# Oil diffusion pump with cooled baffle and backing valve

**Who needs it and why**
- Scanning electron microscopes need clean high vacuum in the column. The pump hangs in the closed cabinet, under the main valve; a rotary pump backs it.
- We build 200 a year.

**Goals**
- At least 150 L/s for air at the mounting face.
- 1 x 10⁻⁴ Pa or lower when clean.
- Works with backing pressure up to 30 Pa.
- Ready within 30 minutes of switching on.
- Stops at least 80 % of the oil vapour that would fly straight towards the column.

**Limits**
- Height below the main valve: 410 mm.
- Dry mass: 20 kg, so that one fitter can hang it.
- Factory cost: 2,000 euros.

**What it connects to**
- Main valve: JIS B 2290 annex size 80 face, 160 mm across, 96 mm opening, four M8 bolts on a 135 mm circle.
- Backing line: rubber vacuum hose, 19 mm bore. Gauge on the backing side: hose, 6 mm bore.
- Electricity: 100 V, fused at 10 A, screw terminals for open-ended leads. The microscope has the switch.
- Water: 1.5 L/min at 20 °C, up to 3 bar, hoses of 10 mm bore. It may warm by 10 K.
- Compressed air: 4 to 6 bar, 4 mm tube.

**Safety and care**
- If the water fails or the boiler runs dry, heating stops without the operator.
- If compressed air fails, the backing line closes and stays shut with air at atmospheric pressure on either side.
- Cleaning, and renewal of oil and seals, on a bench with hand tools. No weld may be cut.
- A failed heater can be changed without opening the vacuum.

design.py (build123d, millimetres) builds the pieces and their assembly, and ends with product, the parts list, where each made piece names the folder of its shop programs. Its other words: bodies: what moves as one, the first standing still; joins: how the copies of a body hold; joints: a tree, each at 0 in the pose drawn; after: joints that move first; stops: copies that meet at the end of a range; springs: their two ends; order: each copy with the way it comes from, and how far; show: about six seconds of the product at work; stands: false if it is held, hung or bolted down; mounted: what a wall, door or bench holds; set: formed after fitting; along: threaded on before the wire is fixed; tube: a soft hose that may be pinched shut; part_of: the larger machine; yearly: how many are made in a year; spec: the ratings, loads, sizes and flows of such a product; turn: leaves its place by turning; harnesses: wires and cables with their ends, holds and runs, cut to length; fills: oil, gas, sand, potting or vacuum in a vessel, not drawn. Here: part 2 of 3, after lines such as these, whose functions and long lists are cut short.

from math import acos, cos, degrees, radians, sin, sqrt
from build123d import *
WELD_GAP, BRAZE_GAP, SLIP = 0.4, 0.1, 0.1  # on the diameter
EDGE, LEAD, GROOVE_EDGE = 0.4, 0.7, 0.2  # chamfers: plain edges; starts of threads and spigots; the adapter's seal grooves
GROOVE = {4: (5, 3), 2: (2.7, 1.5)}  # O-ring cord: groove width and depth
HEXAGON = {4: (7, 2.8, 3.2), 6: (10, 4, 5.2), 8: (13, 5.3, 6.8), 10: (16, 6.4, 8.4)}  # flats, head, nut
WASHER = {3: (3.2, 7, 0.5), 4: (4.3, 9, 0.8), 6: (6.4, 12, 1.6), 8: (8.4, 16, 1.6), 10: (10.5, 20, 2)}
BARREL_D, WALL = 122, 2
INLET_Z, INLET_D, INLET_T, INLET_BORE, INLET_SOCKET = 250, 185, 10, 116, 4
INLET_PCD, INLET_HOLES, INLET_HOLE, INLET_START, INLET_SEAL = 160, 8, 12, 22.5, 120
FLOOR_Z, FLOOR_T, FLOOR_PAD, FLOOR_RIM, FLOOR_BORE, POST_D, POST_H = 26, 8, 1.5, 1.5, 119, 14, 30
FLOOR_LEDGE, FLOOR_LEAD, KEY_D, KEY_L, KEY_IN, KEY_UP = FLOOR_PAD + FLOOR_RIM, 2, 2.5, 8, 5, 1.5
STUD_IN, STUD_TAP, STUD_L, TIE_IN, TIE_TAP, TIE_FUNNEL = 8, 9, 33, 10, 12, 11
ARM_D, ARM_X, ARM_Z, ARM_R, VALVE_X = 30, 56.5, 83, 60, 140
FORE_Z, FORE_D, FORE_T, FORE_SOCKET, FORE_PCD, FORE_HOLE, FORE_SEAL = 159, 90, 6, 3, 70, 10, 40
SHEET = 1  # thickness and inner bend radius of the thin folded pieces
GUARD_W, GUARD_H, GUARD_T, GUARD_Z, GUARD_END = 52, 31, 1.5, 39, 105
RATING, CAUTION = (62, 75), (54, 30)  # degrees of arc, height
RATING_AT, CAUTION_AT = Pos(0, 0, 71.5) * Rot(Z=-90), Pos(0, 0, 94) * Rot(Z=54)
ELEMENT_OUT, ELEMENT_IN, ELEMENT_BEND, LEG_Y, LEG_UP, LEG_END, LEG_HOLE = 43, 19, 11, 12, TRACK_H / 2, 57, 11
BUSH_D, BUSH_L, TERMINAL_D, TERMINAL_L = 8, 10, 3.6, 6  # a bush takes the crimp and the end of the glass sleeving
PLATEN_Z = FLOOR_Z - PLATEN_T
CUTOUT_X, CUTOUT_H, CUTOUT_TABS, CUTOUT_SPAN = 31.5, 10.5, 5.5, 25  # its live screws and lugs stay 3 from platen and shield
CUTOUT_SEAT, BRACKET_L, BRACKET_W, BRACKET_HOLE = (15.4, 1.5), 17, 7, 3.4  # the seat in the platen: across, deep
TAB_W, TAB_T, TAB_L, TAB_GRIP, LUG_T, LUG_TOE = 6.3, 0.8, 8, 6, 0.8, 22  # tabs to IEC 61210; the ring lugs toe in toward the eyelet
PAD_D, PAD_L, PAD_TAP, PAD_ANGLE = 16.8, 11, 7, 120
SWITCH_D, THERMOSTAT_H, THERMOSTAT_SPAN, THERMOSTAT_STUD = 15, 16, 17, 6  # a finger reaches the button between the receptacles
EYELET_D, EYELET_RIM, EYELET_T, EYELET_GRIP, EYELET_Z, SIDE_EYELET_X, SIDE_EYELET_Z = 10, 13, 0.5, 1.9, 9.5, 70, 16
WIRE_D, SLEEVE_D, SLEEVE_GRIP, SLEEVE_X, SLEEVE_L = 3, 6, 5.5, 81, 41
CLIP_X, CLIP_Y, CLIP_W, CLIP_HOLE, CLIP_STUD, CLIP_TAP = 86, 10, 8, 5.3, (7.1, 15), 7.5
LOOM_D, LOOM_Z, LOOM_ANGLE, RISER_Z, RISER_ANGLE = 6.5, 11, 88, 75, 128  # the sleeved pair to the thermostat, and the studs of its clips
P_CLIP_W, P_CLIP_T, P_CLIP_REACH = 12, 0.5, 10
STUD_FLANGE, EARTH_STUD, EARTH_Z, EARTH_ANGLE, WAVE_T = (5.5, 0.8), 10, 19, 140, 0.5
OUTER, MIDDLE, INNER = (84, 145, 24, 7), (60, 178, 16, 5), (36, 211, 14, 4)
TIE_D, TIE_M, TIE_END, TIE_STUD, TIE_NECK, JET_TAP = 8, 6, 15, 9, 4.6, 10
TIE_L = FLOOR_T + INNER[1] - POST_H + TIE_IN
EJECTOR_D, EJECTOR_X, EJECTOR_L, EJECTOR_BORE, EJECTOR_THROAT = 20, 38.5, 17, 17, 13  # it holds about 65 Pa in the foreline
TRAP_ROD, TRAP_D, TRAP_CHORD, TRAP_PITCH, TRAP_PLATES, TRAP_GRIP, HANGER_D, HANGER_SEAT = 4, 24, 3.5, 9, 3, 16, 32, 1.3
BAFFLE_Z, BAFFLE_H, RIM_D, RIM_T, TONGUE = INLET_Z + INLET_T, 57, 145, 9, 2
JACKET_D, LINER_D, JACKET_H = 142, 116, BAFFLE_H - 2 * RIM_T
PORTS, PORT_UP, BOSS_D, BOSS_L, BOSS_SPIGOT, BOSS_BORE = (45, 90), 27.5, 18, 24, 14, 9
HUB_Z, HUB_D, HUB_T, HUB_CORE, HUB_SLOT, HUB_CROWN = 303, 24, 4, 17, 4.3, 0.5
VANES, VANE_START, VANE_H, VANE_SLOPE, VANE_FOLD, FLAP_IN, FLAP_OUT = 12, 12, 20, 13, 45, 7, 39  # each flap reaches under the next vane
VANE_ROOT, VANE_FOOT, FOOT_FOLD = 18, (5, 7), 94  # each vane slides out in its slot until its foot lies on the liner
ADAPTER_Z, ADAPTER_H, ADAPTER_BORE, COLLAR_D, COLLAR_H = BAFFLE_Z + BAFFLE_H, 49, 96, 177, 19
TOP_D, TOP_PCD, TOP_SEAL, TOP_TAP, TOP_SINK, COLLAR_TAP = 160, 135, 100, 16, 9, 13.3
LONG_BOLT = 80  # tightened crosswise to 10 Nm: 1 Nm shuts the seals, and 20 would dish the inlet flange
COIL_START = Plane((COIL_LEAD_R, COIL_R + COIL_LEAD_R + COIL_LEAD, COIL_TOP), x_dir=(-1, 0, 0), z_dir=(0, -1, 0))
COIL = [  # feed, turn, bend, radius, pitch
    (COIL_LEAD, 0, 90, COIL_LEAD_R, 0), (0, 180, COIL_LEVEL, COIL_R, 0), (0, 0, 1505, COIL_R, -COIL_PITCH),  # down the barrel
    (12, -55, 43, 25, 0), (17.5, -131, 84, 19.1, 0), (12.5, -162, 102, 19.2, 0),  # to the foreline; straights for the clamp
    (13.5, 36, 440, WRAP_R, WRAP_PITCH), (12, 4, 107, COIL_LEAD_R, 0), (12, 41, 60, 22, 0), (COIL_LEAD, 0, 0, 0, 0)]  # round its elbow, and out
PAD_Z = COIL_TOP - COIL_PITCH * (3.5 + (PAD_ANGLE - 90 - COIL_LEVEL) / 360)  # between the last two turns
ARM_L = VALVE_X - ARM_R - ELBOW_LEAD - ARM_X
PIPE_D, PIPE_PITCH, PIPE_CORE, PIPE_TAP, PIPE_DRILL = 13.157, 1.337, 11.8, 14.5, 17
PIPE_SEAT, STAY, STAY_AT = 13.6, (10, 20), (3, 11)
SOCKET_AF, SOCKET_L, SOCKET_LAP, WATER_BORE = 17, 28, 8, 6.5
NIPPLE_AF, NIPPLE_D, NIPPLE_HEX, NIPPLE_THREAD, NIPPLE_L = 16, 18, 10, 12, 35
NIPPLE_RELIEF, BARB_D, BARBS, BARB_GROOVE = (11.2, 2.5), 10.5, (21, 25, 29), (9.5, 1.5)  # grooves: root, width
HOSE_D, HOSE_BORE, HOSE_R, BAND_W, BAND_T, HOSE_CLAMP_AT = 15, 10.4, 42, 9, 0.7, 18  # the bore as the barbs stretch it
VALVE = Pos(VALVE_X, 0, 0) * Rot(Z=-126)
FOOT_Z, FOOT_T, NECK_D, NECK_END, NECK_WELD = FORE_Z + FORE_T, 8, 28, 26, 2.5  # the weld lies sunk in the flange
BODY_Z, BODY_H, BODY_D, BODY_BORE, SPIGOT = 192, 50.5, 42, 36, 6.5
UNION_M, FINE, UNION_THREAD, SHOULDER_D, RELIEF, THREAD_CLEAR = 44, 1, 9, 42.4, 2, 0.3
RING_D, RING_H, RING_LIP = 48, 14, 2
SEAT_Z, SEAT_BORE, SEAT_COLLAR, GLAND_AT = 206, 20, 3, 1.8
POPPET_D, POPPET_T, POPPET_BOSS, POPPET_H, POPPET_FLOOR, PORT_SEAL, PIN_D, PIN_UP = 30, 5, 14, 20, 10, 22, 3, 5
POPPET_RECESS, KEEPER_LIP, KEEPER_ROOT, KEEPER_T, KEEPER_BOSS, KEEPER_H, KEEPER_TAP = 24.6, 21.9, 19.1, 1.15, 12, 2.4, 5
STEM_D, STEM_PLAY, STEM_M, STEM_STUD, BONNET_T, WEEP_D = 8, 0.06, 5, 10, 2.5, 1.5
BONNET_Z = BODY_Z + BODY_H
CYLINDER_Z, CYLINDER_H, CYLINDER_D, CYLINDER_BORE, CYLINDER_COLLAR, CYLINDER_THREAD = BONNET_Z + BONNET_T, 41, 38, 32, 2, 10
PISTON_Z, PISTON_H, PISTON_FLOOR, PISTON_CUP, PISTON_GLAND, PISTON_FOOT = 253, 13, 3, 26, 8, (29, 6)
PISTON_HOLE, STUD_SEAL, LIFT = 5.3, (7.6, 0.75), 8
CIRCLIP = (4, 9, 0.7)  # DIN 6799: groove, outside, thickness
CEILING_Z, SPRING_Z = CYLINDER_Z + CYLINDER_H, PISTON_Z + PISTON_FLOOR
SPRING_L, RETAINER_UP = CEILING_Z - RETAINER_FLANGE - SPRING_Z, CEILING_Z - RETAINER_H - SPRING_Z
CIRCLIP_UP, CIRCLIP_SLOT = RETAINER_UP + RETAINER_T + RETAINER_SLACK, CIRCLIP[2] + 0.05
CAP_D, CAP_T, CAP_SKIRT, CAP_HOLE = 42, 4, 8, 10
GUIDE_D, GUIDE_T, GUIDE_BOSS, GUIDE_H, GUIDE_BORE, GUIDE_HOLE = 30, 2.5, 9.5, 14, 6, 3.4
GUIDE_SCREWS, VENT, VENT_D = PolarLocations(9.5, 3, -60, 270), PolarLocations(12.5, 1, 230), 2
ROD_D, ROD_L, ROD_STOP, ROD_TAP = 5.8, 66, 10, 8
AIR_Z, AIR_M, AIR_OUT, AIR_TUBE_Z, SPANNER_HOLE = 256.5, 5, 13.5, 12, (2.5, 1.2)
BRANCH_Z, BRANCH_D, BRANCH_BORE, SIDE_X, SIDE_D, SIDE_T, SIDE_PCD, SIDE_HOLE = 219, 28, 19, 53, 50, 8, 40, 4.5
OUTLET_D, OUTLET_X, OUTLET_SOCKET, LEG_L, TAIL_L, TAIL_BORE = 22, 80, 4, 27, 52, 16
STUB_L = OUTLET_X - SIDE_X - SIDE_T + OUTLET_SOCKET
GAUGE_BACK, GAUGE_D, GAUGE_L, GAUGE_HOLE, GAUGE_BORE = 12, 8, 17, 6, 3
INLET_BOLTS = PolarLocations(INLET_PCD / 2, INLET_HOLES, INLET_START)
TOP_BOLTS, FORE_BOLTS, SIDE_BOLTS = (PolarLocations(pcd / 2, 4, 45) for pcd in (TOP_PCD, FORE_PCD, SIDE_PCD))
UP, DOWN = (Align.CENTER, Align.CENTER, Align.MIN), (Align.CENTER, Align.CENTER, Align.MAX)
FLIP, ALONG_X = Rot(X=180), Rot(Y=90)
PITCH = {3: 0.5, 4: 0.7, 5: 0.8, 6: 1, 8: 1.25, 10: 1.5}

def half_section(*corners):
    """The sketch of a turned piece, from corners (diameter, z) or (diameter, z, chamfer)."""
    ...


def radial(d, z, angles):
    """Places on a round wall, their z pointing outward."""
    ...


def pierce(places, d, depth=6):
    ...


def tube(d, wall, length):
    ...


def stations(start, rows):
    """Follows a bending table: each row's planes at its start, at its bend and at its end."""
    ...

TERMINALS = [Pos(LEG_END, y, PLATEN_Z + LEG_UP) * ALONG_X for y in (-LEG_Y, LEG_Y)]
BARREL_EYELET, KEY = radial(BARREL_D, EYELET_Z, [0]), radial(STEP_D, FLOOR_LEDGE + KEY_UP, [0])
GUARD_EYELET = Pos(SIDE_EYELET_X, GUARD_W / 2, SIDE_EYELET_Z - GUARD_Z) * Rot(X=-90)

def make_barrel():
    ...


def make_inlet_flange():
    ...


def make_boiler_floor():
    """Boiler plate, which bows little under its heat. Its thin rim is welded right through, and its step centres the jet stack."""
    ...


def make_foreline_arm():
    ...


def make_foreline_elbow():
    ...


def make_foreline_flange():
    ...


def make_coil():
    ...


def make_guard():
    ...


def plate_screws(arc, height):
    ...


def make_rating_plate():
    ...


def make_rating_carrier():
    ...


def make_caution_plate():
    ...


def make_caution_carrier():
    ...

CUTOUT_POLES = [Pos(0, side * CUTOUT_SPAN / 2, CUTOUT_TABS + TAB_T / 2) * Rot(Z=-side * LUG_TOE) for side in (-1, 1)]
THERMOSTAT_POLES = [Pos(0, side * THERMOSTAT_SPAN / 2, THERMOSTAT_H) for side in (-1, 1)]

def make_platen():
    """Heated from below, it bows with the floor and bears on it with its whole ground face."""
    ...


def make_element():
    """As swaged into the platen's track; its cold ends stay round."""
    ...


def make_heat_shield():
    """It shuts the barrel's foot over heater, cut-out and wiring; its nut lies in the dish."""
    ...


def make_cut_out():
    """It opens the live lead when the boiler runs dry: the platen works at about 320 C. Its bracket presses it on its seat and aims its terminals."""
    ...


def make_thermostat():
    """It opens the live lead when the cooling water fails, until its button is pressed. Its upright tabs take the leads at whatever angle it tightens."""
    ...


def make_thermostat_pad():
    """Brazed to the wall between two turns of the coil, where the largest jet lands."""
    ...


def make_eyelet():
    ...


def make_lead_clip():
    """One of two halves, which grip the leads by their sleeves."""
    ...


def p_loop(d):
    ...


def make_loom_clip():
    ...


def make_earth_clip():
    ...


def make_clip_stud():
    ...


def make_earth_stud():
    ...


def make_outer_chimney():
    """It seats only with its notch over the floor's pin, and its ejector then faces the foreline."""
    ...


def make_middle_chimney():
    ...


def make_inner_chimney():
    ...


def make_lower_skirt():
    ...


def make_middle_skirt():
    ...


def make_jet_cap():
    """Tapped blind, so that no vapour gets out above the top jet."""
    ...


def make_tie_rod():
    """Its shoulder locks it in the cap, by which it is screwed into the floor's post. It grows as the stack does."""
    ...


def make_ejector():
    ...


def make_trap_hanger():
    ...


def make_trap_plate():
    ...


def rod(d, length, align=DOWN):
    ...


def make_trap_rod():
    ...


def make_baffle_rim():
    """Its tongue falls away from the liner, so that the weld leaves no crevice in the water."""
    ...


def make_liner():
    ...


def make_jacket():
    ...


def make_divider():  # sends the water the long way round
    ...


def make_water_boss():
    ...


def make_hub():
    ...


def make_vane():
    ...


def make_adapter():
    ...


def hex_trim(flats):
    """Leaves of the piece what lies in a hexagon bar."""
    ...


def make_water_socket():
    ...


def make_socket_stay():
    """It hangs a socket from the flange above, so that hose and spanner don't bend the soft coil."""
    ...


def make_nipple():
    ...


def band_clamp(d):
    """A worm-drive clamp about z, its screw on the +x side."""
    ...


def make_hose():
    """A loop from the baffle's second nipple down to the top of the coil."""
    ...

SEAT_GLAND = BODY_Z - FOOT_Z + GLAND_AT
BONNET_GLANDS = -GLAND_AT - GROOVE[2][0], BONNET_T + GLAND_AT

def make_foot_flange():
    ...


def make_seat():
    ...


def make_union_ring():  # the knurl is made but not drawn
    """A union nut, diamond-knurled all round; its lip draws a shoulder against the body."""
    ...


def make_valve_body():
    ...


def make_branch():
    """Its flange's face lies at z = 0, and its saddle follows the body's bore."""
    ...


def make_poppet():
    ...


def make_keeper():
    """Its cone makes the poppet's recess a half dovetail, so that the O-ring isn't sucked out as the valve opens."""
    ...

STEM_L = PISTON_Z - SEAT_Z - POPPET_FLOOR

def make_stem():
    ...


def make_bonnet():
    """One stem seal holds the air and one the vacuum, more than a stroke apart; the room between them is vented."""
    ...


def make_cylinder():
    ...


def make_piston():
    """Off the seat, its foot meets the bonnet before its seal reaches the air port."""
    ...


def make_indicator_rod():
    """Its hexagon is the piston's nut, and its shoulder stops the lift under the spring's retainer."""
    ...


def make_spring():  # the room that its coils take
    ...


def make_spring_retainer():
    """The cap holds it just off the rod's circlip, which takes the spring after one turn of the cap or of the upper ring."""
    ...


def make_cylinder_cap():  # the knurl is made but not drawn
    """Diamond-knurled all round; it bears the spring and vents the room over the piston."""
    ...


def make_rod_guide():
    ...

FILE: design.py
def make_air_elbow():
    with BuildPart() as part:
        with Locations(ALONG_X):
            Cylinder(AIR_M / 2, 3, align=DOWN)
            Cylinder(4.8, 9, align=UP)
        with Locations((AIR_OUT, 0, 0)):
            Box(10, 10, 10)
            Cylinder(3.8, 9, align=UP)
            Cylinder(2.8, 23, align=UP)
        with BuildSketch(Plane.XY.offset(8)), Locations((AIR_OUT, 0)):
            RegularPolygon(4, 6, major_radius=False)
        extrude(amount=10)
        with Locations((AIR_OUT, 0, -1.25), Pos(AIR_OUT, 0, 0) * Rot(Y=-90)):
            Cylinder(1.25, 30, align=UP, mode=Mode.SUBTRACT)
        with Locations((AIR_OUT, 0, AIR_TUBE_Z)):
            Cylinder(2, 12, align=UP, mode=Mode.SUBTRACT)
    return part.part


# ---- Outlet elbow

def make_outlet_flange():
    socket, bore, floor = OUTLET_D + WELD_GAP, OUTLET_D - 2 * WALL, SIDE_T - OUTLET_SOCKET
    with BuildPart() as part:
        revolve(half_section((bore, 0), (SIDE_D, 0, EDGE), (SIDE_D, SIDE_T, LEAD), (socket, SIDE_T), (socket, floor), (bore, floor)))
        with Locations(*SIDE_BOLTS):
            Hole(4 / 2)
    return part.part


def mitred(length):
    """A pipe that hangs from a mitre through the origin; its long side is +x."""
    with BuildPart() as part:
        add(Pos(0, 0, -length) * tube(OUTLET_D, WALL, length + OUTLET_D))
        split(bisect_by=Plane((0, 0, 0), z_dir=(1, 0, -1)))
    return part.part


def make_outlet_stub():
    with BuildPart() as part:
        add(mitred(STUB_L))
        pierce(radial(OUTLET_D, -GAUGE_BACK, [-90]), GAUGE_HOLE)
    return part.part


def make_outlet_leg():
    return mitred(LEG_L)


def make_hose_tail():
    with BuildPart() as part:
        revolve(half_section((TAIL_BORE, 0), (OUTLET_D - 3.5, 0), (OUTLET_D, 12), (OUTLET_D, TAIL_L, EDGE), (TAIL_BORE, TAIL_L)))
    return part.part


def make_gauge_nipple():
    """On the backing side of the valve; in use the hose to a gauge closes it."""
    spigot = GAUGE_HOLE - BRAZE_GAP
    with BuildPart() as part:
        revolve(half_section((GAUGE_BORE, -3), (spigot, -3), (spigot, 0), (GAUGE_D, 0), (GAUGE_D, GAUGE_L - 3), (5.5, GAUGE_L), (GAUGE_BORE, GAUGE_L)))
    return part.part


def make_wire_clamp():
    wire, drop = 1.4, 7.5
    with BuildPart() as part:
        for z in (-2.5, 2.5):
            with Locations((0, 0, z)):
                Torus((GAUGE_D + wire) / 2, wire / 2)
            for start, end in (((1, 4.7, z), (11, drop, z)), ((-2, 4.4, z), (-3, drop, z))):
                with Locations(Plane(start, z_dir=Vector(end) - start)):
                    Cylinder(0.6, (Vector(end) - start).length, align=UP)
        with Locations((11, drop, 0), (-3, drop, 0)):
            Box(2, 4.5, 8)
        with Locations(Pos(14, drop, 0) * ALONG_X):
            Cylinder(1.5, 20, align=DOWN)
            Cylinder(3, 2.4, align=UP)
    return part.part


# ---- Standard parts

def o_ring(bore, cord):
    with BuildPart() as part:
        Torus((bore + cord) / 2, cord / 2)
    return part.part


def hexagon(m, height):
    flats = HEXAGON[m][0]
    revolve(half_section((0, 0), (flats - 0.2, 0), (1.2 * flats, m / 8), (1.2 * flats, height - m / 8), (flats - 0.2, height), (0, height)))
    hex_trim(flats)


def hex_bolt(m, length):
    with BuildPart() as part:
        hexagon(m, HEXAGON[m][1])
        Cylinder(m / 2, length, align=DOWN)
    return part.part


def nut(m):
    with BuildPart() as part:
        hexagon(m, HEXAGON[m][2])
        Hole(m / 2)
    return part.part


def washer(m, thick=None):
    bore, d, plain = WASHER[m]
    return tube(d, (d - bore) / 2, thick or plain)


def circlip(groove, d, thick):
    with BuildPart() as part:
        add(tube(d, (d - groove) / 2, thick))
        Box(d, 0.85 * groove, d, align=(Align.MIN, Align.CENTER, Align.CENTER), mode=Mode.SUBTRACT)
    return part.part


def cap_screw(m, length, head, key):
    with BuildPart() as part:
        revolve(half_section((0, -length), (m, -length, EDGE), (m, 0), (head, 0), (head, m, m / 10), (0, m)))
        with BuildSketch(Plane.XY.offset(m)):
            RegularPolygon(key / 2, 6, major_radius=False)
        extrude(amount=-0.55 * m, mode=Mode.SUBTRACT)
    return part.part


def pan_screw(m, length, head):
    with BuildPart() as part:
        Cylinder(head / 2, 0.8 * m, align=UP)
        fillet(part.edges().sort_by(Axis.Z)[-1], 0.4 * m)
        Cylinder(m / 2, length, align=DOWN)
        with Locations((0, 0, 0.8 * m)), PolarLocations(0, 2, 0, 180):
            Box(m, m / 5, 0.8 * m, mode=Mode.SUBTRACT)
    return part.part


# ---- Places

OIL_Z, TOP_Z, JACKET_Z = FLOOR_Z + FLOOR_T, ADAPTER_Z + ADAPTER_H, BAFFLE_Z + RIM_T
SHIELD_Z = PLATEN_Z - HEXAGON[8][2] - SHEET
COIL_END = list(stations(COIL_START, COIL))[-1][2]
SOCKETS = [Plane(end.origin - way * SOCKET_LAP, x_dir=way.cross(Vector(0, 0, 1)), z_dir=way).location
           for end, way in ((COIL_START, -COIL_START.z_dir), (COIL_END, COIL_END.z_dir))]
STAYS = [Pos((socket * Pos(0, 0, along)).position) * Rot(Z=Plane(socket).x_dir.get_signed_angle(Vector(1, 0, 0))) * Pos(0, 0, SOCKET_AF / 2)
         for socket, along in zip(SOCKETS, STAY_AT)]
CUTOUT, PAD = Pos(CUTOUT_X, 0, PLATEN_Z) * FLIP, radial(BARREL_D, PAD_Z, [PAD_ANGLE])[0]
CLIP_Z = GUARD_Z - GUARD_T - CLIP_STUD[1] - SHEET
CLIP, SLEEVES = Pos(CLIP_X, 0, CLIP_Z) * FLIP, [Pos(SLEEVE_X, y, CLIP_Z) * ALONG_X for y in (-CLIP_Y, CLIP_Y)]
EYELETS = [*BARREL_EYELET, Pos(0, 0, GUARD_Z) * GUARD_EYELET]
LOOM_CLIPS = [radial(BARREL_D + 2 * CLIP_STUD[1], z, [angle])[0] * Rot(Z=turn)
              for z, angle, turn in ((LOOM_Z + P_CLIP_REACH, LOOM_ANGLE, 0), (RISER_Z, RISER_ANGLE, -90))]
EARTH_CLIP = LOOM_CLIPS[1] * Pos(0, 0, 2 * P_CLIP_T) * Rot(Z=180)
THERMOSTAT = PAD * Pos(0, 0, PAD_L)
LUGS, TABS = [CUTOUT * pole for pole in CUTOUT_POLES], [THERMOSTAT * pole for pole in THERMOSTAT_POLES]
EARTH, EARTH_LUG = radial(BARREL_D, EARTH_Z, [EARTH_ANGLE])[0], STUD_FLANGE[1] + HEXAGON[4][2]
TRAP = Pos(VALVE_X, 0, FOOT_Z - HANGER_SEAT)
BOSSES = radial(JACKET_D, JACKET_Z + PORT_UP, PORTS)
NIPPLES = [boss * Pos(0, 0, BOSS_L) for boss in BOSSES] + [socket * Pos(0, 0, SOCKET_L) for socket in SOCKETS]
CLAMPS = NIPPLES[:2] + [NIPPLES[2] * Rot(Z=90), NIPPLES[3] * Rot(Z=120)]
PLATE_SCREWS = [RATING_AT * p for p in plate_screws(*RATING)] + [CAUTION_AT * p for p in plate_screws(*CAUTION)]
FITTED_BOLTS = INLET_BOLTS.locations[:-1]  # the hole nearest the valve's side flange stays empty
FOOT_BOLTS = [Pos(VALVE_X, 0, FORE_Z) * place for place in FORE_BOLTS]
SIDE = VALVE * Pos(SIDE_X, 0, BRANCH_Z) * ALONG_X
KNEE = VALVE * Pos(OUTLET_X, 0, BRANCH_Z)
GAUGE = KNEE * Pos(-GAUGE_BACK, OUTLET_D / 2, 0) * Rot(X=-90)
AIR = VALVE * Rot(Z=180) * Pos(CYLINDER_D / 2, 0, AIR_Z)


def at(z):
    return Pos(0, 0, z)


if __name__ == "__main__":
    vane, nipple, socket, boss, rim = make_vane(), make_nipple(), make_water_socket(), make_water_boss(), make_baffle_rim()
    long_bolt, plate_screw, side_screw = hex_bolt(10, LONG_BOLT), pan_screw(2.2, 4.5, 4.2), cap_screw(4, 20, 7, 3)
    sunk4, sunk2, middle = GROOVE[4][1] - 2, GROOVE[2][1] - 1, GROOVE[2][0] / 2
    assembly = Compound(children=[
        at(0) * make_barrel(),  # Barrel-1
        at(INLET_Z) * make_inlet_flange(),  # Inlet flange-1
        at(FLOOR_Z) * make_boiler_floor(),  # Boiler floor-1
        at(FLOOR_Z) * KEY[0] * at(-KEY_IN) * tube(KEY_D, 0.5, KEY_L),  # Key pin-1
        Pos(ARM_X, 0, ARM_Z) * ALONG_X * make_foreline_arm(),  # Foreline arm-1
        Pos(ARM_X + ARM_L, 0, ARM_Z) * make_foreline_elbow(),  # Foreline elbow-1
        Pos(VALVE_X, 0, FORE_Z) * make_foreline_flange(),  # Foreline flange-1
        at(0) * make_coil(),  # Cooling coil-1
        *[place * socket for place in SOCKETS],  # Water socket
        *[place * make_socket_stay() for place in STAYS],  # Socket stay
        at(GUARD_Z) * make_guard(),  # Terminal guard-1
        RATING_AT * make_rating_carrier(),  # Rating carrier-1
        RATING_AT * make_rating_plate(),  # Rating plate-1
        CAUTION_AT * make_caution_carrier(),  # Caution carrier-1
        CAUTION_AT * make_caution_plate(),  # Caution plate-1
        *[place * plate_screw for place in PLATE_SCREWS],  # Plate screw
        at(PLATEN_Z) * make_platen(),  # Platen-1
        at(PLATEN_Z) * make_element(),  # Heater element-1
        at(FLOOR_Z + STUD_IN) * rod(8, STUD_L),  # Heater stud-1
        at(SHIELD_Z) * make_heat_shield(),  # Heat shield-1
        *[place * FLIP * nut(8) for place in (at(PLATEN_Z), at(SHIELD_Z), FOOT_BOLTS[0])],  # Nut M8
        *[place * rod(TERMINAL_D, TERMINAL_L, UP) for place in TERMINALS],  # Heater terminal
        *[place * tube(BUSH_D, (BUSH_D - TERMINAL_D) / 2, BUSH_L) for place in TERMINALS],  # Ceramic bush
        CUTOUT * make_cut_out(),  # Thermal cut-out-1
        CUTOUT * Pos(BRACKET_L, 0, TAB_T) * pan_screw(3, 6, 5.6),  # Bracket screw-1
        *[place * at(LUG_T) * washer(3, WAVE_T) for place in LUGS],  # Terminal washer
        *[place * at(LUG_T + WAVE_T) * pan_screw(3, 4, 5.6) for place in LUGS],  # Terminal screw
        PAD * make_thermostat_pad(),  # Thermostat pad-1
        THERMOSTAT * make_thermostat(),  # Thermostat-1
        *[place * make_eyelet() for place in EYELETS],  # Eyelet
        *[place * make_clip_stud() for place in (CLIP * at(-SHEET), *LOOM_CLIPS)],  # Clip stud
        *[place * make_lead_clip() for place in (CLIP * FLIP, CLIP)],  # Lead clip
        *[place * tube(SLEEVE_D, (SLEEVE_D - WIRE_D) / 2, SLEEVE_L) for place in SLEEVES],  # Lead sleeve
        *[place * make_loom_clip() for place in LOOM_CLIPS],  # Loom clip
        EARTH_CLIP * make_earth_clip(),  # Earth clip-1
        *[place * cap_screw(5, 8, 8.5, 4) for place in (CLIP * at(SHEET), *(clip * at(2 * P_CLIP_T) for clip in (LOOM_CLIPS[0], EARTH_CLIP)))],  # Clip screw
        EARTH * make_earth_stud(),  # Earth stud-1
        *[EARTH * at(z) * nut(4) for z in (STUD_FLANGE[1], EARTH_LUG + LUG_T + WAVE_T)],  # Earth nut
        EARTH * at(EARTH_LUG + LUG_T) * washer(4, WAVE_T),  # Earth washer-1
        at(OIL_Z) * make_outer_chimney(),  # Outer chimney-1
        at(OIL_Z) * make_middle_chimney(),  # Middle chimney-1
        at(OIL_Z) * make_inner_chimney(),  # Inner chimney-1
        at(OIL_Z + OUTER[1]) * make_lower_skirt(),  # Lower skirt-1
        at(OIL_Z + MIDDLE[1]) * make_middle_skirt(),  # Middle skirt-1
        at(OIL_Z + INNER[1]) * make_jet_cap(),  # Jet cap-1
        Pos(EJECTOR_X, 0, ARM_Z) * ALONG_X * make_ejector(),  # Ejector-1
        at(OIL_Z + INNER[1]) * make_tie_rod(),  # Tie rod-1
        TRAP * make_trap_hanger(),  # Trap hanger-1
        TRAP * at(TRAP_GRIP) * make_trap_rod(),  # Trap rod-1
        *[TRAP * at(-(k + 1) * TRAP_PITCH) * Rot(Z=180 * k) * make_trap_plate() for k in range(TRAP_PLATES)],  # Trap plate
        *[place * rim for place in (at(BAFFLE_Z), at(ADAPTER_Z) * FLIP)],  # Baffle rim
        at(JACKET_Z) * make_liner(),  # Baffle liner-1
        at(JACKET_Z) * make_jacket(),  # Baffle jacket-1
        Rot(Z=sum(PORTS) / 2) * Pos(LINER_D / 2, SHEET / 2, JACKET_Z + JACKET_H / 2) * Rot(X=90) * make_divider(),  # Water divider-1
        *[place * boss for place in BOSSES],  # Water boss
        at(HUB_Z) * Rot(Z=VANE_START) * make_hub(),  # Vane hub-1
        *[place * at(HUB_Z - VANE_H) * Rot(90, 0, VANE_SLOPE) * at(-SHEET / 2) * vane for place in PolarLocations(VANE_ROOT / 2, VANES, VANE_START)],  # Vane
        at(ADAPTER_Z) * make_adapter(),  # Adapter-1
        *[at(z) * o_ring(INLET_SEAL - 1, 4) for z in (BAFFLE_Z - sunk4, ADAPTER_Z + sunk4)],  # Baffle O-ring
        at(TOP_Z - sunk4) * o_ring(TOP_SEAL - 1, 4),  # Top O-ring-1
        *[place * at(INLET_Z) * FLIP * washer(10) for place in FITTED_BOLTS],  # Bolt washer
        *[place * at(INLET_Z - WASHER[10][2]) * FLIP * Rot(Z=30) * long_bolt for place in FITTED_BOLTS],  # Long bolt
        *[place * nipple for place in NIPPLES],  # Hose nipple
        *[place * at(-NIPPLE_RELIEF[1] + 1) * o_ring(11, 1.5) for place in NIPPLES],  # Nipple O-ring
        at(0) * make_hose(),  # Water hose-1
        *[place * at(HOSE_CLAMP_AT) * band_clamp(HOSE_D) for place in CLAMPS[1:3]],  # Hose clamp
        *[place * at(NIPPLE_HEX - 4) * band_clamp(NIPPLE_D) for place in CLAMPS[::3]],  # Supply clamp
        VALVE * at(FOOT_Z - sunk4) * o_ring(FORE_SEAL - 0.5, 4),  # Foreline O-ring-1
        Pos(VALVE_X, 0, FOOT_Z) * make_foot_flange(),  # Foot flange-1
        *[place * washer(8) for place in (FOOT_BOLTS[0] * at(FORE_T + FOOT_T), FOOT_BOLTS[1] * FLIP, FOOT_BOLTS[2] * FLIP)],  # Foot washer
        FOOT_BOLTS[0] * at(FORE_T + FOOT_T + WASHER[8][2]) * hex_bolt(8, 25),  # Foot bolt-1
        *[place * FLIP * at(WASHER[8][2]) * hex_bolt(8, 16) for place in FOOT_BOLTS[1:3]],  # Rear foot screw
        FOOT_BOLTS[3] * FLIP * cap_screw(8, FORE_T + FOOT_T, 13, 6),  # Foot screw-1
        VALVE * at(FOOT_Z) * make_seat(),  # Valve seat-1
        VALVE * at(BODY_Z - SEAT_COLLAR - RING_LIP) * make_union_ring(),  # Lower ring-1
        VALVE * at(CYLINDER_Z + CYLINDER_COLLAR + RING_LIP) * FLIP * make_union_ring(),  # Upper ring-1
        VALVE * at(BODY_Z) * make_valve_body(),  # Valve body-1
        SIDE * make_branch(),  # Valve branch-1
        *[VALVE * at(z + middle) * o_ring(32, 2) for z in (FOOT_Z + SEAT_GLAND, BONNET_Z + BONNET_GLANDS[0])],  # Body O-ring
        *[VALVE * at(z + middle) * o_ring(28, 2) for z in (BONNET_Z + BONNET_GLANDS[1], PISTON_Z + PISTON_GLAND)],  # Cylinder O-ring
        *[VALVE * at(BONNET_Z + z + middle) * o_ring(STEM_D, 2) for z in BONNET_GLANDS],  # Stem O-ring
        VALVE * at(SEAT_Z + KEEPER_T - 0.75) * o_ring(PORT_SEAL - 0.5, 1.5),  # Poppet O-ring-1
        SIDE * at(-sunk2) * o_ring(PORT_SEAL - 0.5, 2),  # Port O-ring-1
        VALVE * at(SPRING_Z - 0.25) * o_ring(STEM_M, 1),  # Stud O-ring-1
        VALVE * at(SEAT_Z) * make_poppet(),  # Poppet-1
        VALVE * Pos(0, POPPET_BOSS / 2, SEAT_Z + POPPET_FLOOR + PIN_UP) * Rot(X=90) * tube(PIN_D, 0.6, POPPET_BOSS),  # Poppet pin-1
        VALVE * at(SEAT_Z + POPPET_FLOOR) * make_stem(),  # Stem-1
        VALVE * at(SEAT_Z) * make_keeper(),  # Seal keeper-1
        VALVE * at(SEAT_Z - KEEPER_H) * FLIP * washer(3, WAVE_T),  # Keeper washer-1
        VALVE * at(SEAT_Z - KEEPER_H - WAVE_T) * FLIP * cap_screw(3, 8, 5.5, 2.5),  # Keeper screw-1
        VALVE * at(BONNET_Z) * make_bonnet(),  # Bonnet-1
        VALVE * at(CYLINDER_Z) * make_cylinder(),  # Cylinder-1
        VALVE * at(PISTON_Z) * make_piston(),  # Piston-1
        VALVE * at(SPRING_Z) * make_indicator_rod(),  # Indicator rod-1
        VALVE * at(SPRING_Z) * make_spring(),  # Spring-1
        VALVE * at(SPRING_Z + RETAINER_UP) * make_spring_retainer(),  # Spring retainer-1
        VALVE * at(SPRING_Z + CIRCLIP_UP) * circlip(*CIRCLIP),  # Circlip-1
        VALVE * at(CEILING_Z) * make_cylinder_cap(),  # Cylinder cap-1
        VALVE * at(CEILING_Z + CAP_T) * make_rod_guide(),  # Rod guide-1
        *[VALVE * place * at(CEILING_Z + CAP_T + GUIDE_T) * pan_screw(3, 6, 5.6) for place in GUIDE_SCREWS],  # Guide screw
        AIR * make_air_elbow(),  # Air elbow-1
        AIR * Pos(AIR_OUT, 0, AIR_TUBE_Z) * tube(4, 0.75, 17),  # Air tube-1
        SIDE * make_outlet_flange(),  # Outlet flange-1
        *[SIDE * place * at(-SIDE_T) * FLIP * side_screw for place in SIDE_BOLTS],  # Side screw
        KNEE * ALONG_X * Rot(Z=180) * make_outlet_stub(),  # Outlet stub-1
        KNEE * make_outlet_leg(),  # Outlet leg-1
        KNEE * at(-LEG_L - TAIL_L) * make_hose_tail(),  # Hose tail-1
        GAUGE * make_gauge_nipple(),  # Gauge nipple-1
        GAUGE * at(9.5) * make_wire_clamp(),  # Wire clamp-1
    ])


# ---- Product

def made(material, finish, *names, **more):
    return {name: {"folder": name.lower().replace(" ", "_"), "material": material, "finish": finish, **more} for name in names}


def thread(male, d, pitch, z0, z1):
    return {"male": male, "d": d, "pitch": pitch, "from": [0, 0, z0], "to": [0, 0, z1]}


def seal(size):
    return {"bought": f"ORING {size}", "material": "rubber FKM", "finish": "black rubber"}


def copies(name, count, first=1):
    return [f"{name}-{k}" for k in range(first, first + count)]


def point(place, z=0):
    return list((place * at(z)).position)


def way(place, sign=1):
    return list(Plane(place).z_dir * sign)


def put(names, side=(0, 0, 1), travel=30):
    return {"put": [names] if isinstance(names, str) else names, "from": list(side), "travel": travel}


def group(name, first, *steps):
    return {"group": name, "steps": [{"put": [first] if isinstance(first, str) else first}, *steps]}


def wire_end(copy, by, place, z=0, **more):
    return {"on": copy, "by": by, "at": point(place, z), "out": way(place), **more}


def ring_lug(copy, m, place):
    """A crimped lug of bare nickel, which bears the heat; its wire leaves along the place's x."""
    return wire_end(copy, f"ring M{m} nickel, uninsulated", place * ALONG_X, row=way(place))


def receptacle(tab):
    return wire_end("Thermostat-1", f"spade {TAB_W} fully insulated", tab, TAB_GRIP, row=way(tab * ALONG_X))


def free_end(trail):
    """A flying lead's tip, which goes to the microscope's terminals."""
    return {"by": "open", "at": trail[0], "out": list((Vector(trail[1]) - Vector(trail[0])).normalized())}


def hold(copy, place, z=0, **more):
    return {"by": copy, "at": point(place, z), "along": way(place), **more}


def sleeve_holds(k):
    """The lead clip squeezes the sleeve onto its wire, and takes the pull off the terminals."""
    return {name: hold(f"Lead sleeve-{k}", SLEEVES[k - 1], z, after="Clip screw-1") for name, z in (("sleeve_out", SLEEVE_L), ("sleeve_in", 0))}


def sleeved(*via):
    """A run in braided glass sleeving, its ends bound with glass-cloth tape."""
    return {"via": list(via), "cover": "white glass sleeve"}


def polar(r, angle, z):
    return point(Rot(Z=angle) * Pos(r, 0, z))


STAINLESS, ALUMINIUM, BRASS, STEEL = "stainless steel 304", "aluminium 6061-T6", "brass C360", "mild steel S235"
LOW_CARBON = "stainless steel 304L"  # for the baffle, which is wetted after the brazing furnace
SILVER, BELOW, OUT = "#c4c6ca paint", (0, 0, -1), (1, 0, 0)
RING_THREAD = thread(False, UNION_M, FINE, RING_H, RING_LIP + RELIEF)
HEATER = "tubular heating element 100 V 800 W, leads crimped on inside ceramic end bushes"
VOLTS, WATTS = 100, 800
AMPS, WIRE = WATTS / VOLTS, "1.5 mm2 mica-glass"  # nickel-clad copper in mica tape and glass braid, for 450 C
LIVE_TRAIL = [[255, 101, 9], [253, 85, 5], [248, 71, 4], [240, 60, 3], [226, 51, 5], [197, 39, 11], [176, 36, 12], [160, 33, 11], [149, 23, 12], [129, -8, 21]]
NEUTRAL_TRAIL = [[269, 127, 18], [265, 105, 14], [258, 85, 11], [250, 71, 9], [239, 62, 7], [224, 55, 5], [195, 43, 5], [178, 35, 8], [153, 23, 17], [131, 12, 21]]
EARTH_TRAIL = [polar(r, 135, z) for r, z in ((235, 3), (190, 8), (150, 45), (100, 105))]
POPPET_SEAL = ["Poppet O-ring-1", "Seal keeper-1", "Keeper washer-1", "Keeper screw-1"]
MOVING = ["Poppet-1", *POPPET_SEAL, "Poppet pin-1", "Stem-1", "Piston-1", "Cylinder O-ring-2", "Stud O-ring-1", "Indicator rod-1", "Circlip-1"]

product = {
    "name": "Oil diffusion pump with water baffle and foreline valve",
    "yearly": 200,
    "part_of": "scanning electron microscope",
    "stands": False, "mounted": ["Adapter-1"],  # it works hanging in the microscope's closed cabinet, and stands only on the service bench
    "pieces": {
        **made(STAINLESS, SILVER, "Barrel", "Inlet flange", "Foreline arm", "Foreline elbow", "Foreline flange", inside="stainless steel"),
        **made(STAINLESS, SILVER, "Terminal guard", "Rating carrier", "Caution carrier", "Socket stay"),
        **made("copper", SILVER, "Cooling coil"),
        **made(BRASS, SILVER, "Water socket", threads=[thread(False, PIPE_D, PIPE_PITCH, SOCKET_L - NIPPLE_RELIEF[1], SOCKET_L - PIPE_TAP)]),
        **made(STAINLESS, "stainless steel", "Rating plate", "Caution plate", "Heat shield", "Trap hanger", "Trap rod",
               "Trap plate", "Foot flange", "Valve seat", "Valve branch", "Poppet", "Seal keeper", "Outlet flange", "Outlet stub", "Outlet leg", "Hose tail"),
        **made(LOW_CARBON, "stainless steel", "Baffle rim", "Baffle liner", "Baffle jacket", "Water divider"),
        **made(STEEL, SILVER, "Boiler floor", inside="steel",
               threads=[thread(False, 8, PITCH[8], 0, STUD_TAP), thread(False, TIE_M, PITCH[TIE_M], POST_H, POST_H - TIE_TAP)]),
        **made(STEEL, "nickel", "Adapter", "Platen"),
        **made("copper", "nickel", "Vane", "Vane hub"),
        **made("aluminium 5052-H32", "aluminium", "Outer chimney"),
        **made(ALUMINIUM, "aluminium", "Middle chimney", "Inner chimney", "Lower skirt", "Middle skirt", "Ejector"),
        **made(ALUMINIUM, "aluminium", "Jet cap", threads=[thread(False, TIE_M, PITCH[TIE_M], 0, JET_TAP)]),

        **made(ALUMINIUM, "aluminium", "Tie rod",
               threads=[thread(True, TIE_M, PITCH[TIE_M], TIE_STUD, RELIEF), thread(True, TIE_M, PITCH[TIE_M], -TIE_L, TIE_END - RELIEF - TIE_L)]),
        **made(LOW_CARBON, "stainless steel", "Water boss", threads=[thread(False, PIPE_D, PIPE_PITCH, BOSS_L - NIPPLE_RELIEF[1], BOSS_L - PIPE_TAP)]),
        **made(BRASS, "brass", "Hose nipple", threads=[thread(True, PIPE_D, PIPE_PITCH, -NIPPLE_RELIEF[1], -NIPPLE_THREAD)]),
        **made(BRASS, "brass", "Piston", "Spring retainer", "Gauge nipple"),
        **made(BRASS, SILVER, "Thermostat pad"),
        **made("phosphor bronze", "bronze", "Bonnet"),
        **made(BRASS, "nickel", "Lower ring", threads=[RING_THREAD]),
        **made(ALUMINIUM, "aluminium", "Upper ring", threads=[RING_THREAD]),
        **made(STAINLESS, "stainless steel", "Valve body",
               threads=[thread(True, UNION_M, FINE, 0, UNION_THREAD), thread(True, UNION_M, FINE, BODY_H, BODY_H - UNION_THREAD)]),
        **made(STAINLESS, "stainless steel", "Cylinder", threads=[thread(True, CYLINDER_D, FINE, CYLINDER_H, CYLINDER_H - CYLINDER_THREAD)]),
        **made(ALUMINIUM, "aluminium", "Cylinder cap", threads=[thread(False, CYLINDER_D, FINE, -CAP_SKIRT, -RELIEF)]),
        **made(STAINLESS, "stainless steel", "Stem", threads=[thread(True, STEM_M, PITCH[STEM_M], STEM_L + STEM_STUD, STEM_L + RELIEF)]),
        **made("free-cutting steel 11SMnPb30", "blackened steel", "Indicator rod", threads=[thread(False, STEM_M, PITCH[STEM_M], 0, ROD_TAP)]),
        **made("spring steel", "steel", "Spring"),
        **made("acetal (POM)", "white plastic", "Rod guide"),
        "Heater element": {"bought": HEATER, "material": "nickel alloy 625", "finish": "steel", "grams": 110},
        "Heater terminal": {"bought": HEATER, "material": "nickel alloy 200", "finish": "nickel", "grams": 0.5},
        "Ceramic bush": {"bought": HEATER, "material": "ceramic steatite", "finish": "white ceramic", "grams": 1.1},
        "Thermal cut-out": {"bought": "ceramic thermal cut-out 400 C 250 V 10 A, one-hole spring bracket, M3 screw terminals", "material": "ceramic steatite",
                            "finish": "white ceramic", "grams": 10,
                            "threads": [{"male": False, "d": 3, "pitch": PITCH[3], "from": point(pole), "to": point(pole, -3 * TAB_T)} for pole in CUTOUT_POLES]},
        "Thermostat": {"bought": "manual-reset thermostat 60 C 250 V 10 A, M4 stud, upright 6.3 tabs", "material": "ceramic steatite",
                       "finish": "white ceramic", "grams": 10, "threads": [thread(True, 4, PITCH[4], 0, -THERMOSTAT_STUD)]},
        "Bracket screw": {"bought": "ISO7045 M3x6", "finish": "nickel"}, "Terminal screw": {"bought": "ISO7045 M3x4", "finish": "nickel"},
        "Terminal washer": {"bought": "DIN137 M3", "finish": "stainless steel"},
        "Earth stud": {"bought": f"weld stud ISO 13918 PT M4 x {EARTH_STUD}", "material": STAINLESS, "finish": "stainless steel", "grams": 1.1,
                       "threads": [thread(True, 4, PITCH[4], STUD_FLANGE[1], EARTH_STUD)]},
        "Clip stud": {"bought": f"tapped weld stud ISO 13918 IT M5 x {CLIP_STUD[1]}", "material": STAINLESS, "finish": "stainless steel", "grams": 3.5,
                      "threads": [thread(False, 5, PITCH[5], 0, -CLIP_TAP)]},
        "Earth nut": {"bought": "ISO4032 M4", "finish": "stainless steel"}, "Clip screw": {"bought": "ISO4762 M5x8", "finish": "stainless steel"},
        "Lead clip": {"bought": "twin cable clip for two 6 mm sleeves", "material": STAINLESS, "finish": "stainless steel", "grams": 2},
        **{name: {"bought": f"unlined P-clip {d} x {P_CLIP_W} for M5", "material": STAINLESS, "finish": "stainless steel", "grams": grams}
           for name, d, grams in (("Loom clip", LOOM_D, 2.2), ("Earth clip", WIRE_D, 1.7))},
        "Lead sleeve": {"bought": f"silicone-coated glass sleeving {WIRE_D} x {SLEEVE_D}", "material": "silicone", "finish": "white fabric", "grams": 1.2},
        "Eyelet": {"bought": f"rolled-edge cable eyelet {EYELET_D} x {EYELET_T}", "material": "brass C260", "finish": "nickel", "grams": 0.8, "set": True},
        "Key pin": {"bought": "spring pin ISO 8752 2.5 x 8", "material": "stainless spring steel 301", "finish": "stainless steel", "grams": 0.2},
        "Poppet pin": {"bought": "spring pin ISO 8752 3 x 14", "material": "stainless spring steel 301", "finish": "stainless steel", "grams": 0.5},
        "Water hose": {"bought": "braided PVC hose 10 x 15", "material": "PVC", "finish": "#cbbdb4 plastic", "tube": HOSE_D, "grams": 40},
        "Hose clamp": {"bought": "worm-drive hose clamp 10-16", "material": STAINLESS, "finish": "stainless steel", "grams": 12},
        "Supply clamp": {"bought": "worm-drive hose clamp 12-20", "material": STAINLESS, "finish": "stainless steel", "grams": 13},
        "Wire clamp": {"bought": "double-wire hose clamp 8-12", "material": STEEL, "finish": "brass", "grams": 4},
        "Air elbow": {"bought": "pneumatic elbow fitting M5 for 4 mm tube", "material": BRASS, "finish": "brass", "grams": 14,
                      "threads": [{"male": True, "d": AIR_M, "pitch": PITCH[AIR_M], "from": [0, 0, 0], "to": [-3, 0, 0]}]},
        "Air tube": {"bought": "nylon air tube 4 x 2.5", "material": "PA12", "finish": "#d9a733 plastic", "grams": 0.2},
        "Long bolt": {"bought": f"ISO4017 M10x{LONG_BOLT}", "finish": "yellow zinc"}, "Bolt washer": {"bought": "ISO7089 M10", "finish": "yellow zinc"},
        "Foot bolt": {"bought": "ISO4017 M8x25"}, "Foot washer": {"bought": "ISO7089 M8"}, "Foot screw": {"bought": "ISO4762 M8x14", "finish": "zinc steel"},
        "Rear foot screw": {"bought": "ISO4017 M8x16", "finish": "zinc steel"},  # hexagon heads, since the coil bars a key
        "Heater stud": {"bought": f"ROD M8x{STUD_L}", "finish": "nickel"},  # carbon steel, which grows as the platen does
        "Nut M8": {"bought": "ISO4032 M8", "finish": "stainless steel"}, "Earth washer": {"bought": "DIN137 M4", "finish": "stainless steel"},
        "Circlip": {"bought": f"DIN6799 {CIRCLIP[0]}"},
        "Plate screw": {"bought": "TAPPING 2.2x4.5"}, "Guide screw": {"bought": "ISO7045 M3x6", "finish": "nickel"},
        "Side screw": {"bought": "ISO4762 M4x20", "finish": "blackened steel"},
        "Keeper screw": {"bought": "ISO4762 M3x8", "finish": "stainless steel"}, "Keeper washer": {"bought": "DIN137 M3", "finish": "stainless steel"},
        "Baffle O-ring": seal("119x4"), "Top O-ring": seal("99x4"), "Foreline O-ring": seal("39.5x4"), "Body O-ring": seal("32x2"), "Nipple O-ring": seal("11x1.5"),
        "Cylinder O-ring": seal("28x2"), "Port O-ring": seal("21.5x2"), "Stem O-ring": seal("8x2"), "Stud O-ring": seal("5x1"),
        "Poppet O-ring": seal("21.5x1.5"),  # 60 Shore A, so that the spring squeezes it 23 % to the metal stop
    },
    "bodies": {"frame": ["Barrel-1"], "poppet": MOVING},
    "joins": [
        # TIG welds; beads and solder fillets are not drawn
        *[["Barrel-1", f"{name}-1", "weld"] for name in ("Inlet flange", "Boiler floor", "Foreline arm", "Terminal guard", "Rating carrier", "Caution carrier")],
        ["Socket stay-1", "Inlet flange-1", "weld"], ["Socket stay-2", "Foreline flange-1", "weld"],
        *[[f"{a}-1", f"{b}-1", "weld"] for a, b in (
            ("Foreline arm", "Foreline elbow"), ("Foreline elbow", "Foreline flange"),
            ("Ejector", "Outer chimney"), ("Lower skirt", "Middle chimney"), ("Middle skirt", "Inner chimney"),
            ("Trap hanger", "Trap rod"), ("Water divider", "Baffle liner"), ("Valve seat", "Foot flange"),
            ("Outlet flange", "Outlet stub"), ("Outlet stub", "Outlet leg"), ("Outlet leg", "Hose tail"))],
        *[[plate, "Trap rod-1", "weld"] for plate in copies("Trap plate", TRAP_PLATES)],
        *[[rim, wall, "weld"] for rim in copies("Baffle rim", 2) for wall in ("Baffle liner-1", "Baffle jacket-1")],
        *[[boss, "Baffle jacket-1", "weld"] for boss in copies("Water boss", 2)],
        # stud welds
        ["Clip stud-1", "Terminal guard-1", "weld"], *[[stud, "Barrel-1", "weld"] for stud in ("Earth stud-1", *copies("Clip stud", 2, 2))],
        # furnace brazes
        *[[vane, seat, "braze"] for vane in copies("Vane", VANES) for seat in ("Vane hub-1", "Baffle liner-1")],
        ["Valve branch-1", "Valve body-1", "braze"],
        # silver-brazed by torch
        *[["Cooling coil-1", other, "solder"] for other in ("Barrel-1", "Foreline elbow-1", "Thermostat pad-1", *copies("Water socket", 2))],
        ["Thermostat pad-1", "Barrel-1", "solder"],
        *[[f"Socket stay-{k}", f"Water socket-{k}", "solder"] for k in (1, 2)], ["Gauge nipple-1", "Outlet stub-1", "solder"],
        # anaerobic compound in the threads: it seals and aims the elbow, and locks the piston's nut
        ["Air elbow-1", "Cylinder-1", "glue"], ["Indicator rod-1", "Stem-1", "glue"],
        ["Heater element-1", "Platen-1", "press"], ["Key pin-1", "Boiler floor-1", "press"],
        ["Eyelet-1", "Barrel-1", "stake"], ["Eyelet-2", "Terminal guard-1", "stake"],
        *[["Lead clip-1", sleeve, "clamp"] for sleeve in copies("Lead sleeve", 2)],
        ["Poppet pin-1", "Poppet-1", "press"], ["Top O-ring-1", "Adapter-1", "rests"], ["Trap hanger-1", "Foreline flange-1", "rests"],
        ["Air tube-1", "Air elbow-1", "press"],  # the fitting's nut and sleeve grip it
        # in use these three grip the microscope's hoses; off the machine they are nipped up on their nipples
        ["Supply clamp-1", "Hose nipple-1", "clamp"], ["Supply clamp-2", "Hose nipple-4", "clamp"], ["Wire clamp-1", "Gauge nipple-1", "clamp"],
        *[[clamp, "Water hose-1", "clamp"] for clamp in copies("Hose clamp", 2)],
        *[["Water hose-1", nipple, "press"] for nipple in copies("Hose nipple", 2, 2)],
    ],
    # the round stem is also free to turn
    "joints": [{"name": "valve", "type": "slide", "on": "frame", "moves": "poppet", "at": point(VALVE, BONNET_Z), "axis": [0, 0, 1], "range": [0, LIFT]}],
    "stops": [{"joint": "valve", "at": 0, "between": ["Poppet-1", "Valve seat-1"]},
              {"joint": "valve", "at": LIFT, "between": ["Indicator rod-1", "Spring retainer-1"]}],
    "springs": [{"copy": "Spring-1", "from": ["poppet", point(VALVE, SPRING_Z)], "to": ["frame", point(VALVE, SPRING_Z + SPRING_L)]}],
    "harnesses": [  # live to thermostat, cut-out and element, then neutral; the switch and a 10 A fuse are the microscope's
        {"name": "Live loom", "after": "Lead sleeve-1",  # its bare end and its ring lug are threaded in through the guard's eyelet
         "ends": {"live": free_end(LIVE_TRAIL), "stat_in": receptacle(TABS[0]), "stat_out": receptacle(TABS[1]),
                  "cutout_in": ring_lug("Thermal cut-out-1", 3, LUGS[0])},
         "holds": {**sleeve_holds(1),
                   "guard": {"at": [SIDE_EYELET_X, 19, SIDE_EYELET_Z - 1], "along": [0, 1, 0.2]},
                   "foot": hold("Loom clip-1", LOOM_CLIPS[0] * p_loop(LOOM_D), after="Clip screw-2"),
                   "riser": hold("Loom clip-2", LOOM_CLIPS[1] * p_loop(LOOM_D), after="Clip screw-3"),
                   "fork": {"at": polar(92, PAD_ANGLE, 108), "along": polar(1, PAD_ANGLE, 0.7)}},
         "runs": [{"via": ["live", 190, *LIVE_TRAIL[1:], "sleeve_out", SLEEVE_L, "sleeve_in"], "dressed": True},
                  sleeved("sleeve_in", 39, [69, 0, 19], "guard"), sleeved("cutout_in", 42.5, [60, 2, EYELET_Z], "guard"),
                  sleeved("guard", 94, point(EYELETS[1]), polar(68, 55, LOOM_Z), "foot", 88, "riser", 41, "fork"),
                  sleeved("fork", 62, "stat_in"), sleeved("fork", 62, "stat_out")],
         "wires": [["L", "live.1", "stat_in.1", f"{WIRE} white", AMPS], ["L_STAT", "stat_out.1", "cutout_in.1", f"{WIRE} white", AMPS]]},
        {"name": "Element link", "after": "Bracket screw-1",  # the element's short lead, turned back in through the barrel's eyelet
         "ends": {"cutout_out": ring_lug("Thermal cut-out-1", 3, LUGS[1]), "element": wire_end("Heater terminal-1", "lead", TERMINALS[0], TERMINAL_L)},
         "holds": {"bush": hold("Ceramic bush-1", TERMINALS[0], BUSH_L)},
         "runs": [sleeved("cutout_out", 60, [60, -2, EYELET_Z], [78, -8, 10], "bush", BUSH_L - TERMINAL_L, "element")],
         "wires": [["L_HEAT", "cutout_out.1", "element.1", f"{WIRE} white", AMPS]]},
        {"name": "Neutral lead", "after": "Lead sleeve-2",  # the element's long lead
         "ends": {"neutral": free_end(NEUTRAL_TRAIL), "element": wire_end("Heater terminal-2", "lead", TERMINALS[1], TERMINAL_L)},
         "holds": {**sleeve_holds(2), "bush": hold("Ceramic bush-2", TERMINALS[1], BUSH_L)},
         "runs": [{"via": ["neutral", 205, *NEUTRAL_TRAIL[1:], "sleeve_out", SLEEVE_L, "sleeve_in"], "dressed": True},
                  sleeved("sleeve_in", 14.8, "bush", BUSH_L - TERMINAL_L, "element")],
         "wires": [["N", "neutral.1", "element.1", f"{WIRE} white", AMPS]]},
        {"name": "Earth lead", "after": "Earth nut-1",  # its stud is masked from the paint; welds and brazes bond the rest
         "ends": {"earth": free_end(EARTH_TRAIL), "stud": ring_lug("Earth stud-1", 4, EARTH * at(EARTH_LUG) * Rot(Z=180))},
         "holds": {"clip": hold("Earth clip-1", EARTH_CLIP * p_loop(WIRE_D), after="Clip screw-3")},
         "runs": [["earth", 220, *EARTH_TRAIL[1:], "clip", 48, "stud"]],
         "wires": [["PE", "earth.1", "stud.1", f"{WIRE} green-yellow"]]}],
    "fills": [{"in": "Boiler floor-1", "of": "silicone oil", "litres": 0.15}],
    "order": [  # paint follows the studs, and the oil the jet stack
        {"put": ["Barrel-1"]}, group("floor", "Boiler floor-1", put("Key pin-1", OUT)),
        put("@floor", BELOW, 70), put("Foreline arm-1", OUT), put("Cooling coil-1", travel=200), put("Inlet flange-1"),
        {"put": ["Foreline elbow-1"], "turn": {"at": [VALVE_X - ARM_R, 0, ARM_Z + ARM_R], "axis": [0, -1, 0], "angle": 78},
         "path": [[4, 0, 18], [80, 0, 0]]}, put("Foreline flange-1"),
        put("Terminal guard-1", OUT), put("Rating carrier-1", way(RATING_AT * ALONG_X)), put("Caution carrier-1", way(CAUTION_AT * ALONG_X)),
        *[put(name, way(place)) for kind in ("Water socket", "Socket stay") for name, place in zip(copies(kind, 2), SOCKETS)],
        put("Thermostat pad-1", way(PAD)), put("Earth stud-1", way(EARTH)), put("Clip stud-1", BELOW, 40),
        *[put(name, way(place)) for name, place in zip(copies("Clip stud", 2, 2), LOOM_CLIPS)],
        *[put(name, way(place), 10) for name, place in zip(copies("Eyelet", 2), EYELETS)],
        put("Rating plate-1", way(RATING_AT * ALONG_X)), put("Caution plate-1", way(CAUTION_AT * ALONG_X)),
        *[put(name, way(place), 10) for name, place in zip(copies("Plate screw", 8), PLATE_SCREWS)],
        group("heater", "Platen-1", put(["Heater element-1", *copies("Heater terminal", 2), *copies("Ceramic bush", 2)], BELOW)),
        {"put": ["@heater"], "turn": {"at": [FLOOR_BORE / 2, 0, PLATEN_Z + LEG_UP], "axis": [0, -1, 0], "angle": 18}, "path": [[-15.4, 0, -5], [0, 0, -40]]},
        *[put(name, BELOW, 50) for name in ("Heater stud-1", "Nut M8-1", "Thermal cut-out-1", "Bracket screw-1")],
        put("Thermostat-1", way(PAD)),
        *[put(name, BELOW, 50) for name in ("Lead clip-1", copies("Lead sleeve", 2), "Lead clip-2", "Clip screw-1",
                                            copies("Terminal washer", 2), copies("Terminal screw", 2), "Heat shield-1", "Nut M8-2")],
        *[put(name, way(EARTH)) for name in ("Earth nut-1", "Earth washer-1", "Earth nut-2")],
        *[put(name, way(LOOM_CLIPS[0])) for name in ("Loom clip-1", "Clip screw-2")],
        *[put(name, way(LOOM_CLIPS[1])) for name in ("Loom clip-2", "Earth clip-1", "Clip screw-3")],
        group("third stage", "Outer chimney-1", put("Ejector-1", OUT)),
        group("second stage", "Middle chimney-1", put("Lower skirt-1", travel=80)),
        group("first stage", "Inner chimney-1", put("Middle skirt-1", travel=80)),
        group("cap", "Jet cap-1", put("Tie rod-1", BELOW)),
        *[put(name, travel=240) for name in ("@third stage", "@second stage", "@first stage", "@cap")],
        group("vane wheel", copies("Vane", VANES), put("Vane hub-1")),
        group("baffle", "Baffle liner-1", put("Water divider-1", (0, 1, 0)), put("Baffle rim-1", BELOW), put("Baffle jacket-1", travel=50), put("Baffle rim-2"),
              *[put(name, way(place)) for name, place in zip(copies("Water boss", 2), BOSSES)], put("@vane wheel", travel=60)),
        put("Baffle O-ring-1"), put("@baffle"), put("Baffle O-ring-2"), put("Adapter-1"), put("Top O-ring-1"),
        *[{"put": [f"{name}-{k}"], "path": [[0, 0, -drop], list(place.position / 2)]}
          for k, place in enumerate(FITTED_BOLTS, 1) for name, drop in (("Bolt washer", 2), ("Long bolt", LONG_BOLT + 1))],
        *[step for k, place in enumerate(NIPPLES, 1)
          for step in (group(f"nipple {k}", f"Hose nipple-{k}", put(f"Nipple O-ring-{k}", way(place, -1))), put(f"@nipple {k}", way(place)))],
        group("hose", "Water hose-1", put(copies("Hose clamp", 2), (0, -1, 0))), put("@hose", (0, 1, 0), 40),
        put("Supply clamp-1", way(NIPPLES[0]), 40), put("Supply clamp-2", way(NIPPLES[3]), 40),
        group("trap", "Trap rod-1", put("Trap hanger-1"), *[put(name, BELOW) for name in copies("Trap plate", TRAP_PLATES)]),
        put("@trap", travel=40), put("Foreline O-ring-1"),
        group("foot", "Valve seat-1", put("Lower ring-1", BELOW, 45), put("Foot flange-1", BELOW), put("Body O-ring-1")),
        put("@foot"), put("Foot washer-1"), put("Foot bolt-1"), put("Nut M8-3", BELOW, 12),
        *[group(f"rear screw {k}", f"Rear foot screw-{k}", put(f"Foot washer-{k + 1}")) for k in (1, 2)],
        *[{"put": [name], "path": [[0, 0, -FORE_T - FOOT_T - 0.6], list(place.position * 0.6)]}
          for name, place in zip(("@rear screw 1", "@rear screw 2", "Foot screw-1"), FORE_BOLTS.locations[1:])],
        group("outlet", "Outlet stub-1", put("Outlet leg-1", BELOW), put("Hose tail-1", BELOW), put("Outlet flange-1", way(SIDE, -1)),
              put("Gauge nipple-1", way(GAUGE)), put("Wire clamp-1", way(GAUGE))),
        group("tee", "Valve body-1", *[put(name, way(SIDE)) for name in ("Valve branch-1", "Port O-ring-1", "@outlet")],
              *[{"put": [f"Side screw-{k}"], "path": [way(SIDE, -20.2), way(SIDE * place * ALONG_X, 30)]} for k, place in enumerate(SIDE_BOLTS, 1)]),
        put("@tee", travel=16),
        group("bonnet", "Bonnet-1", put("Stem O-ring-1", BELOW), put("Stem O-ring-2"), put("Body O-ring-2", BELOW), put("Cylinder O-ring-1")),
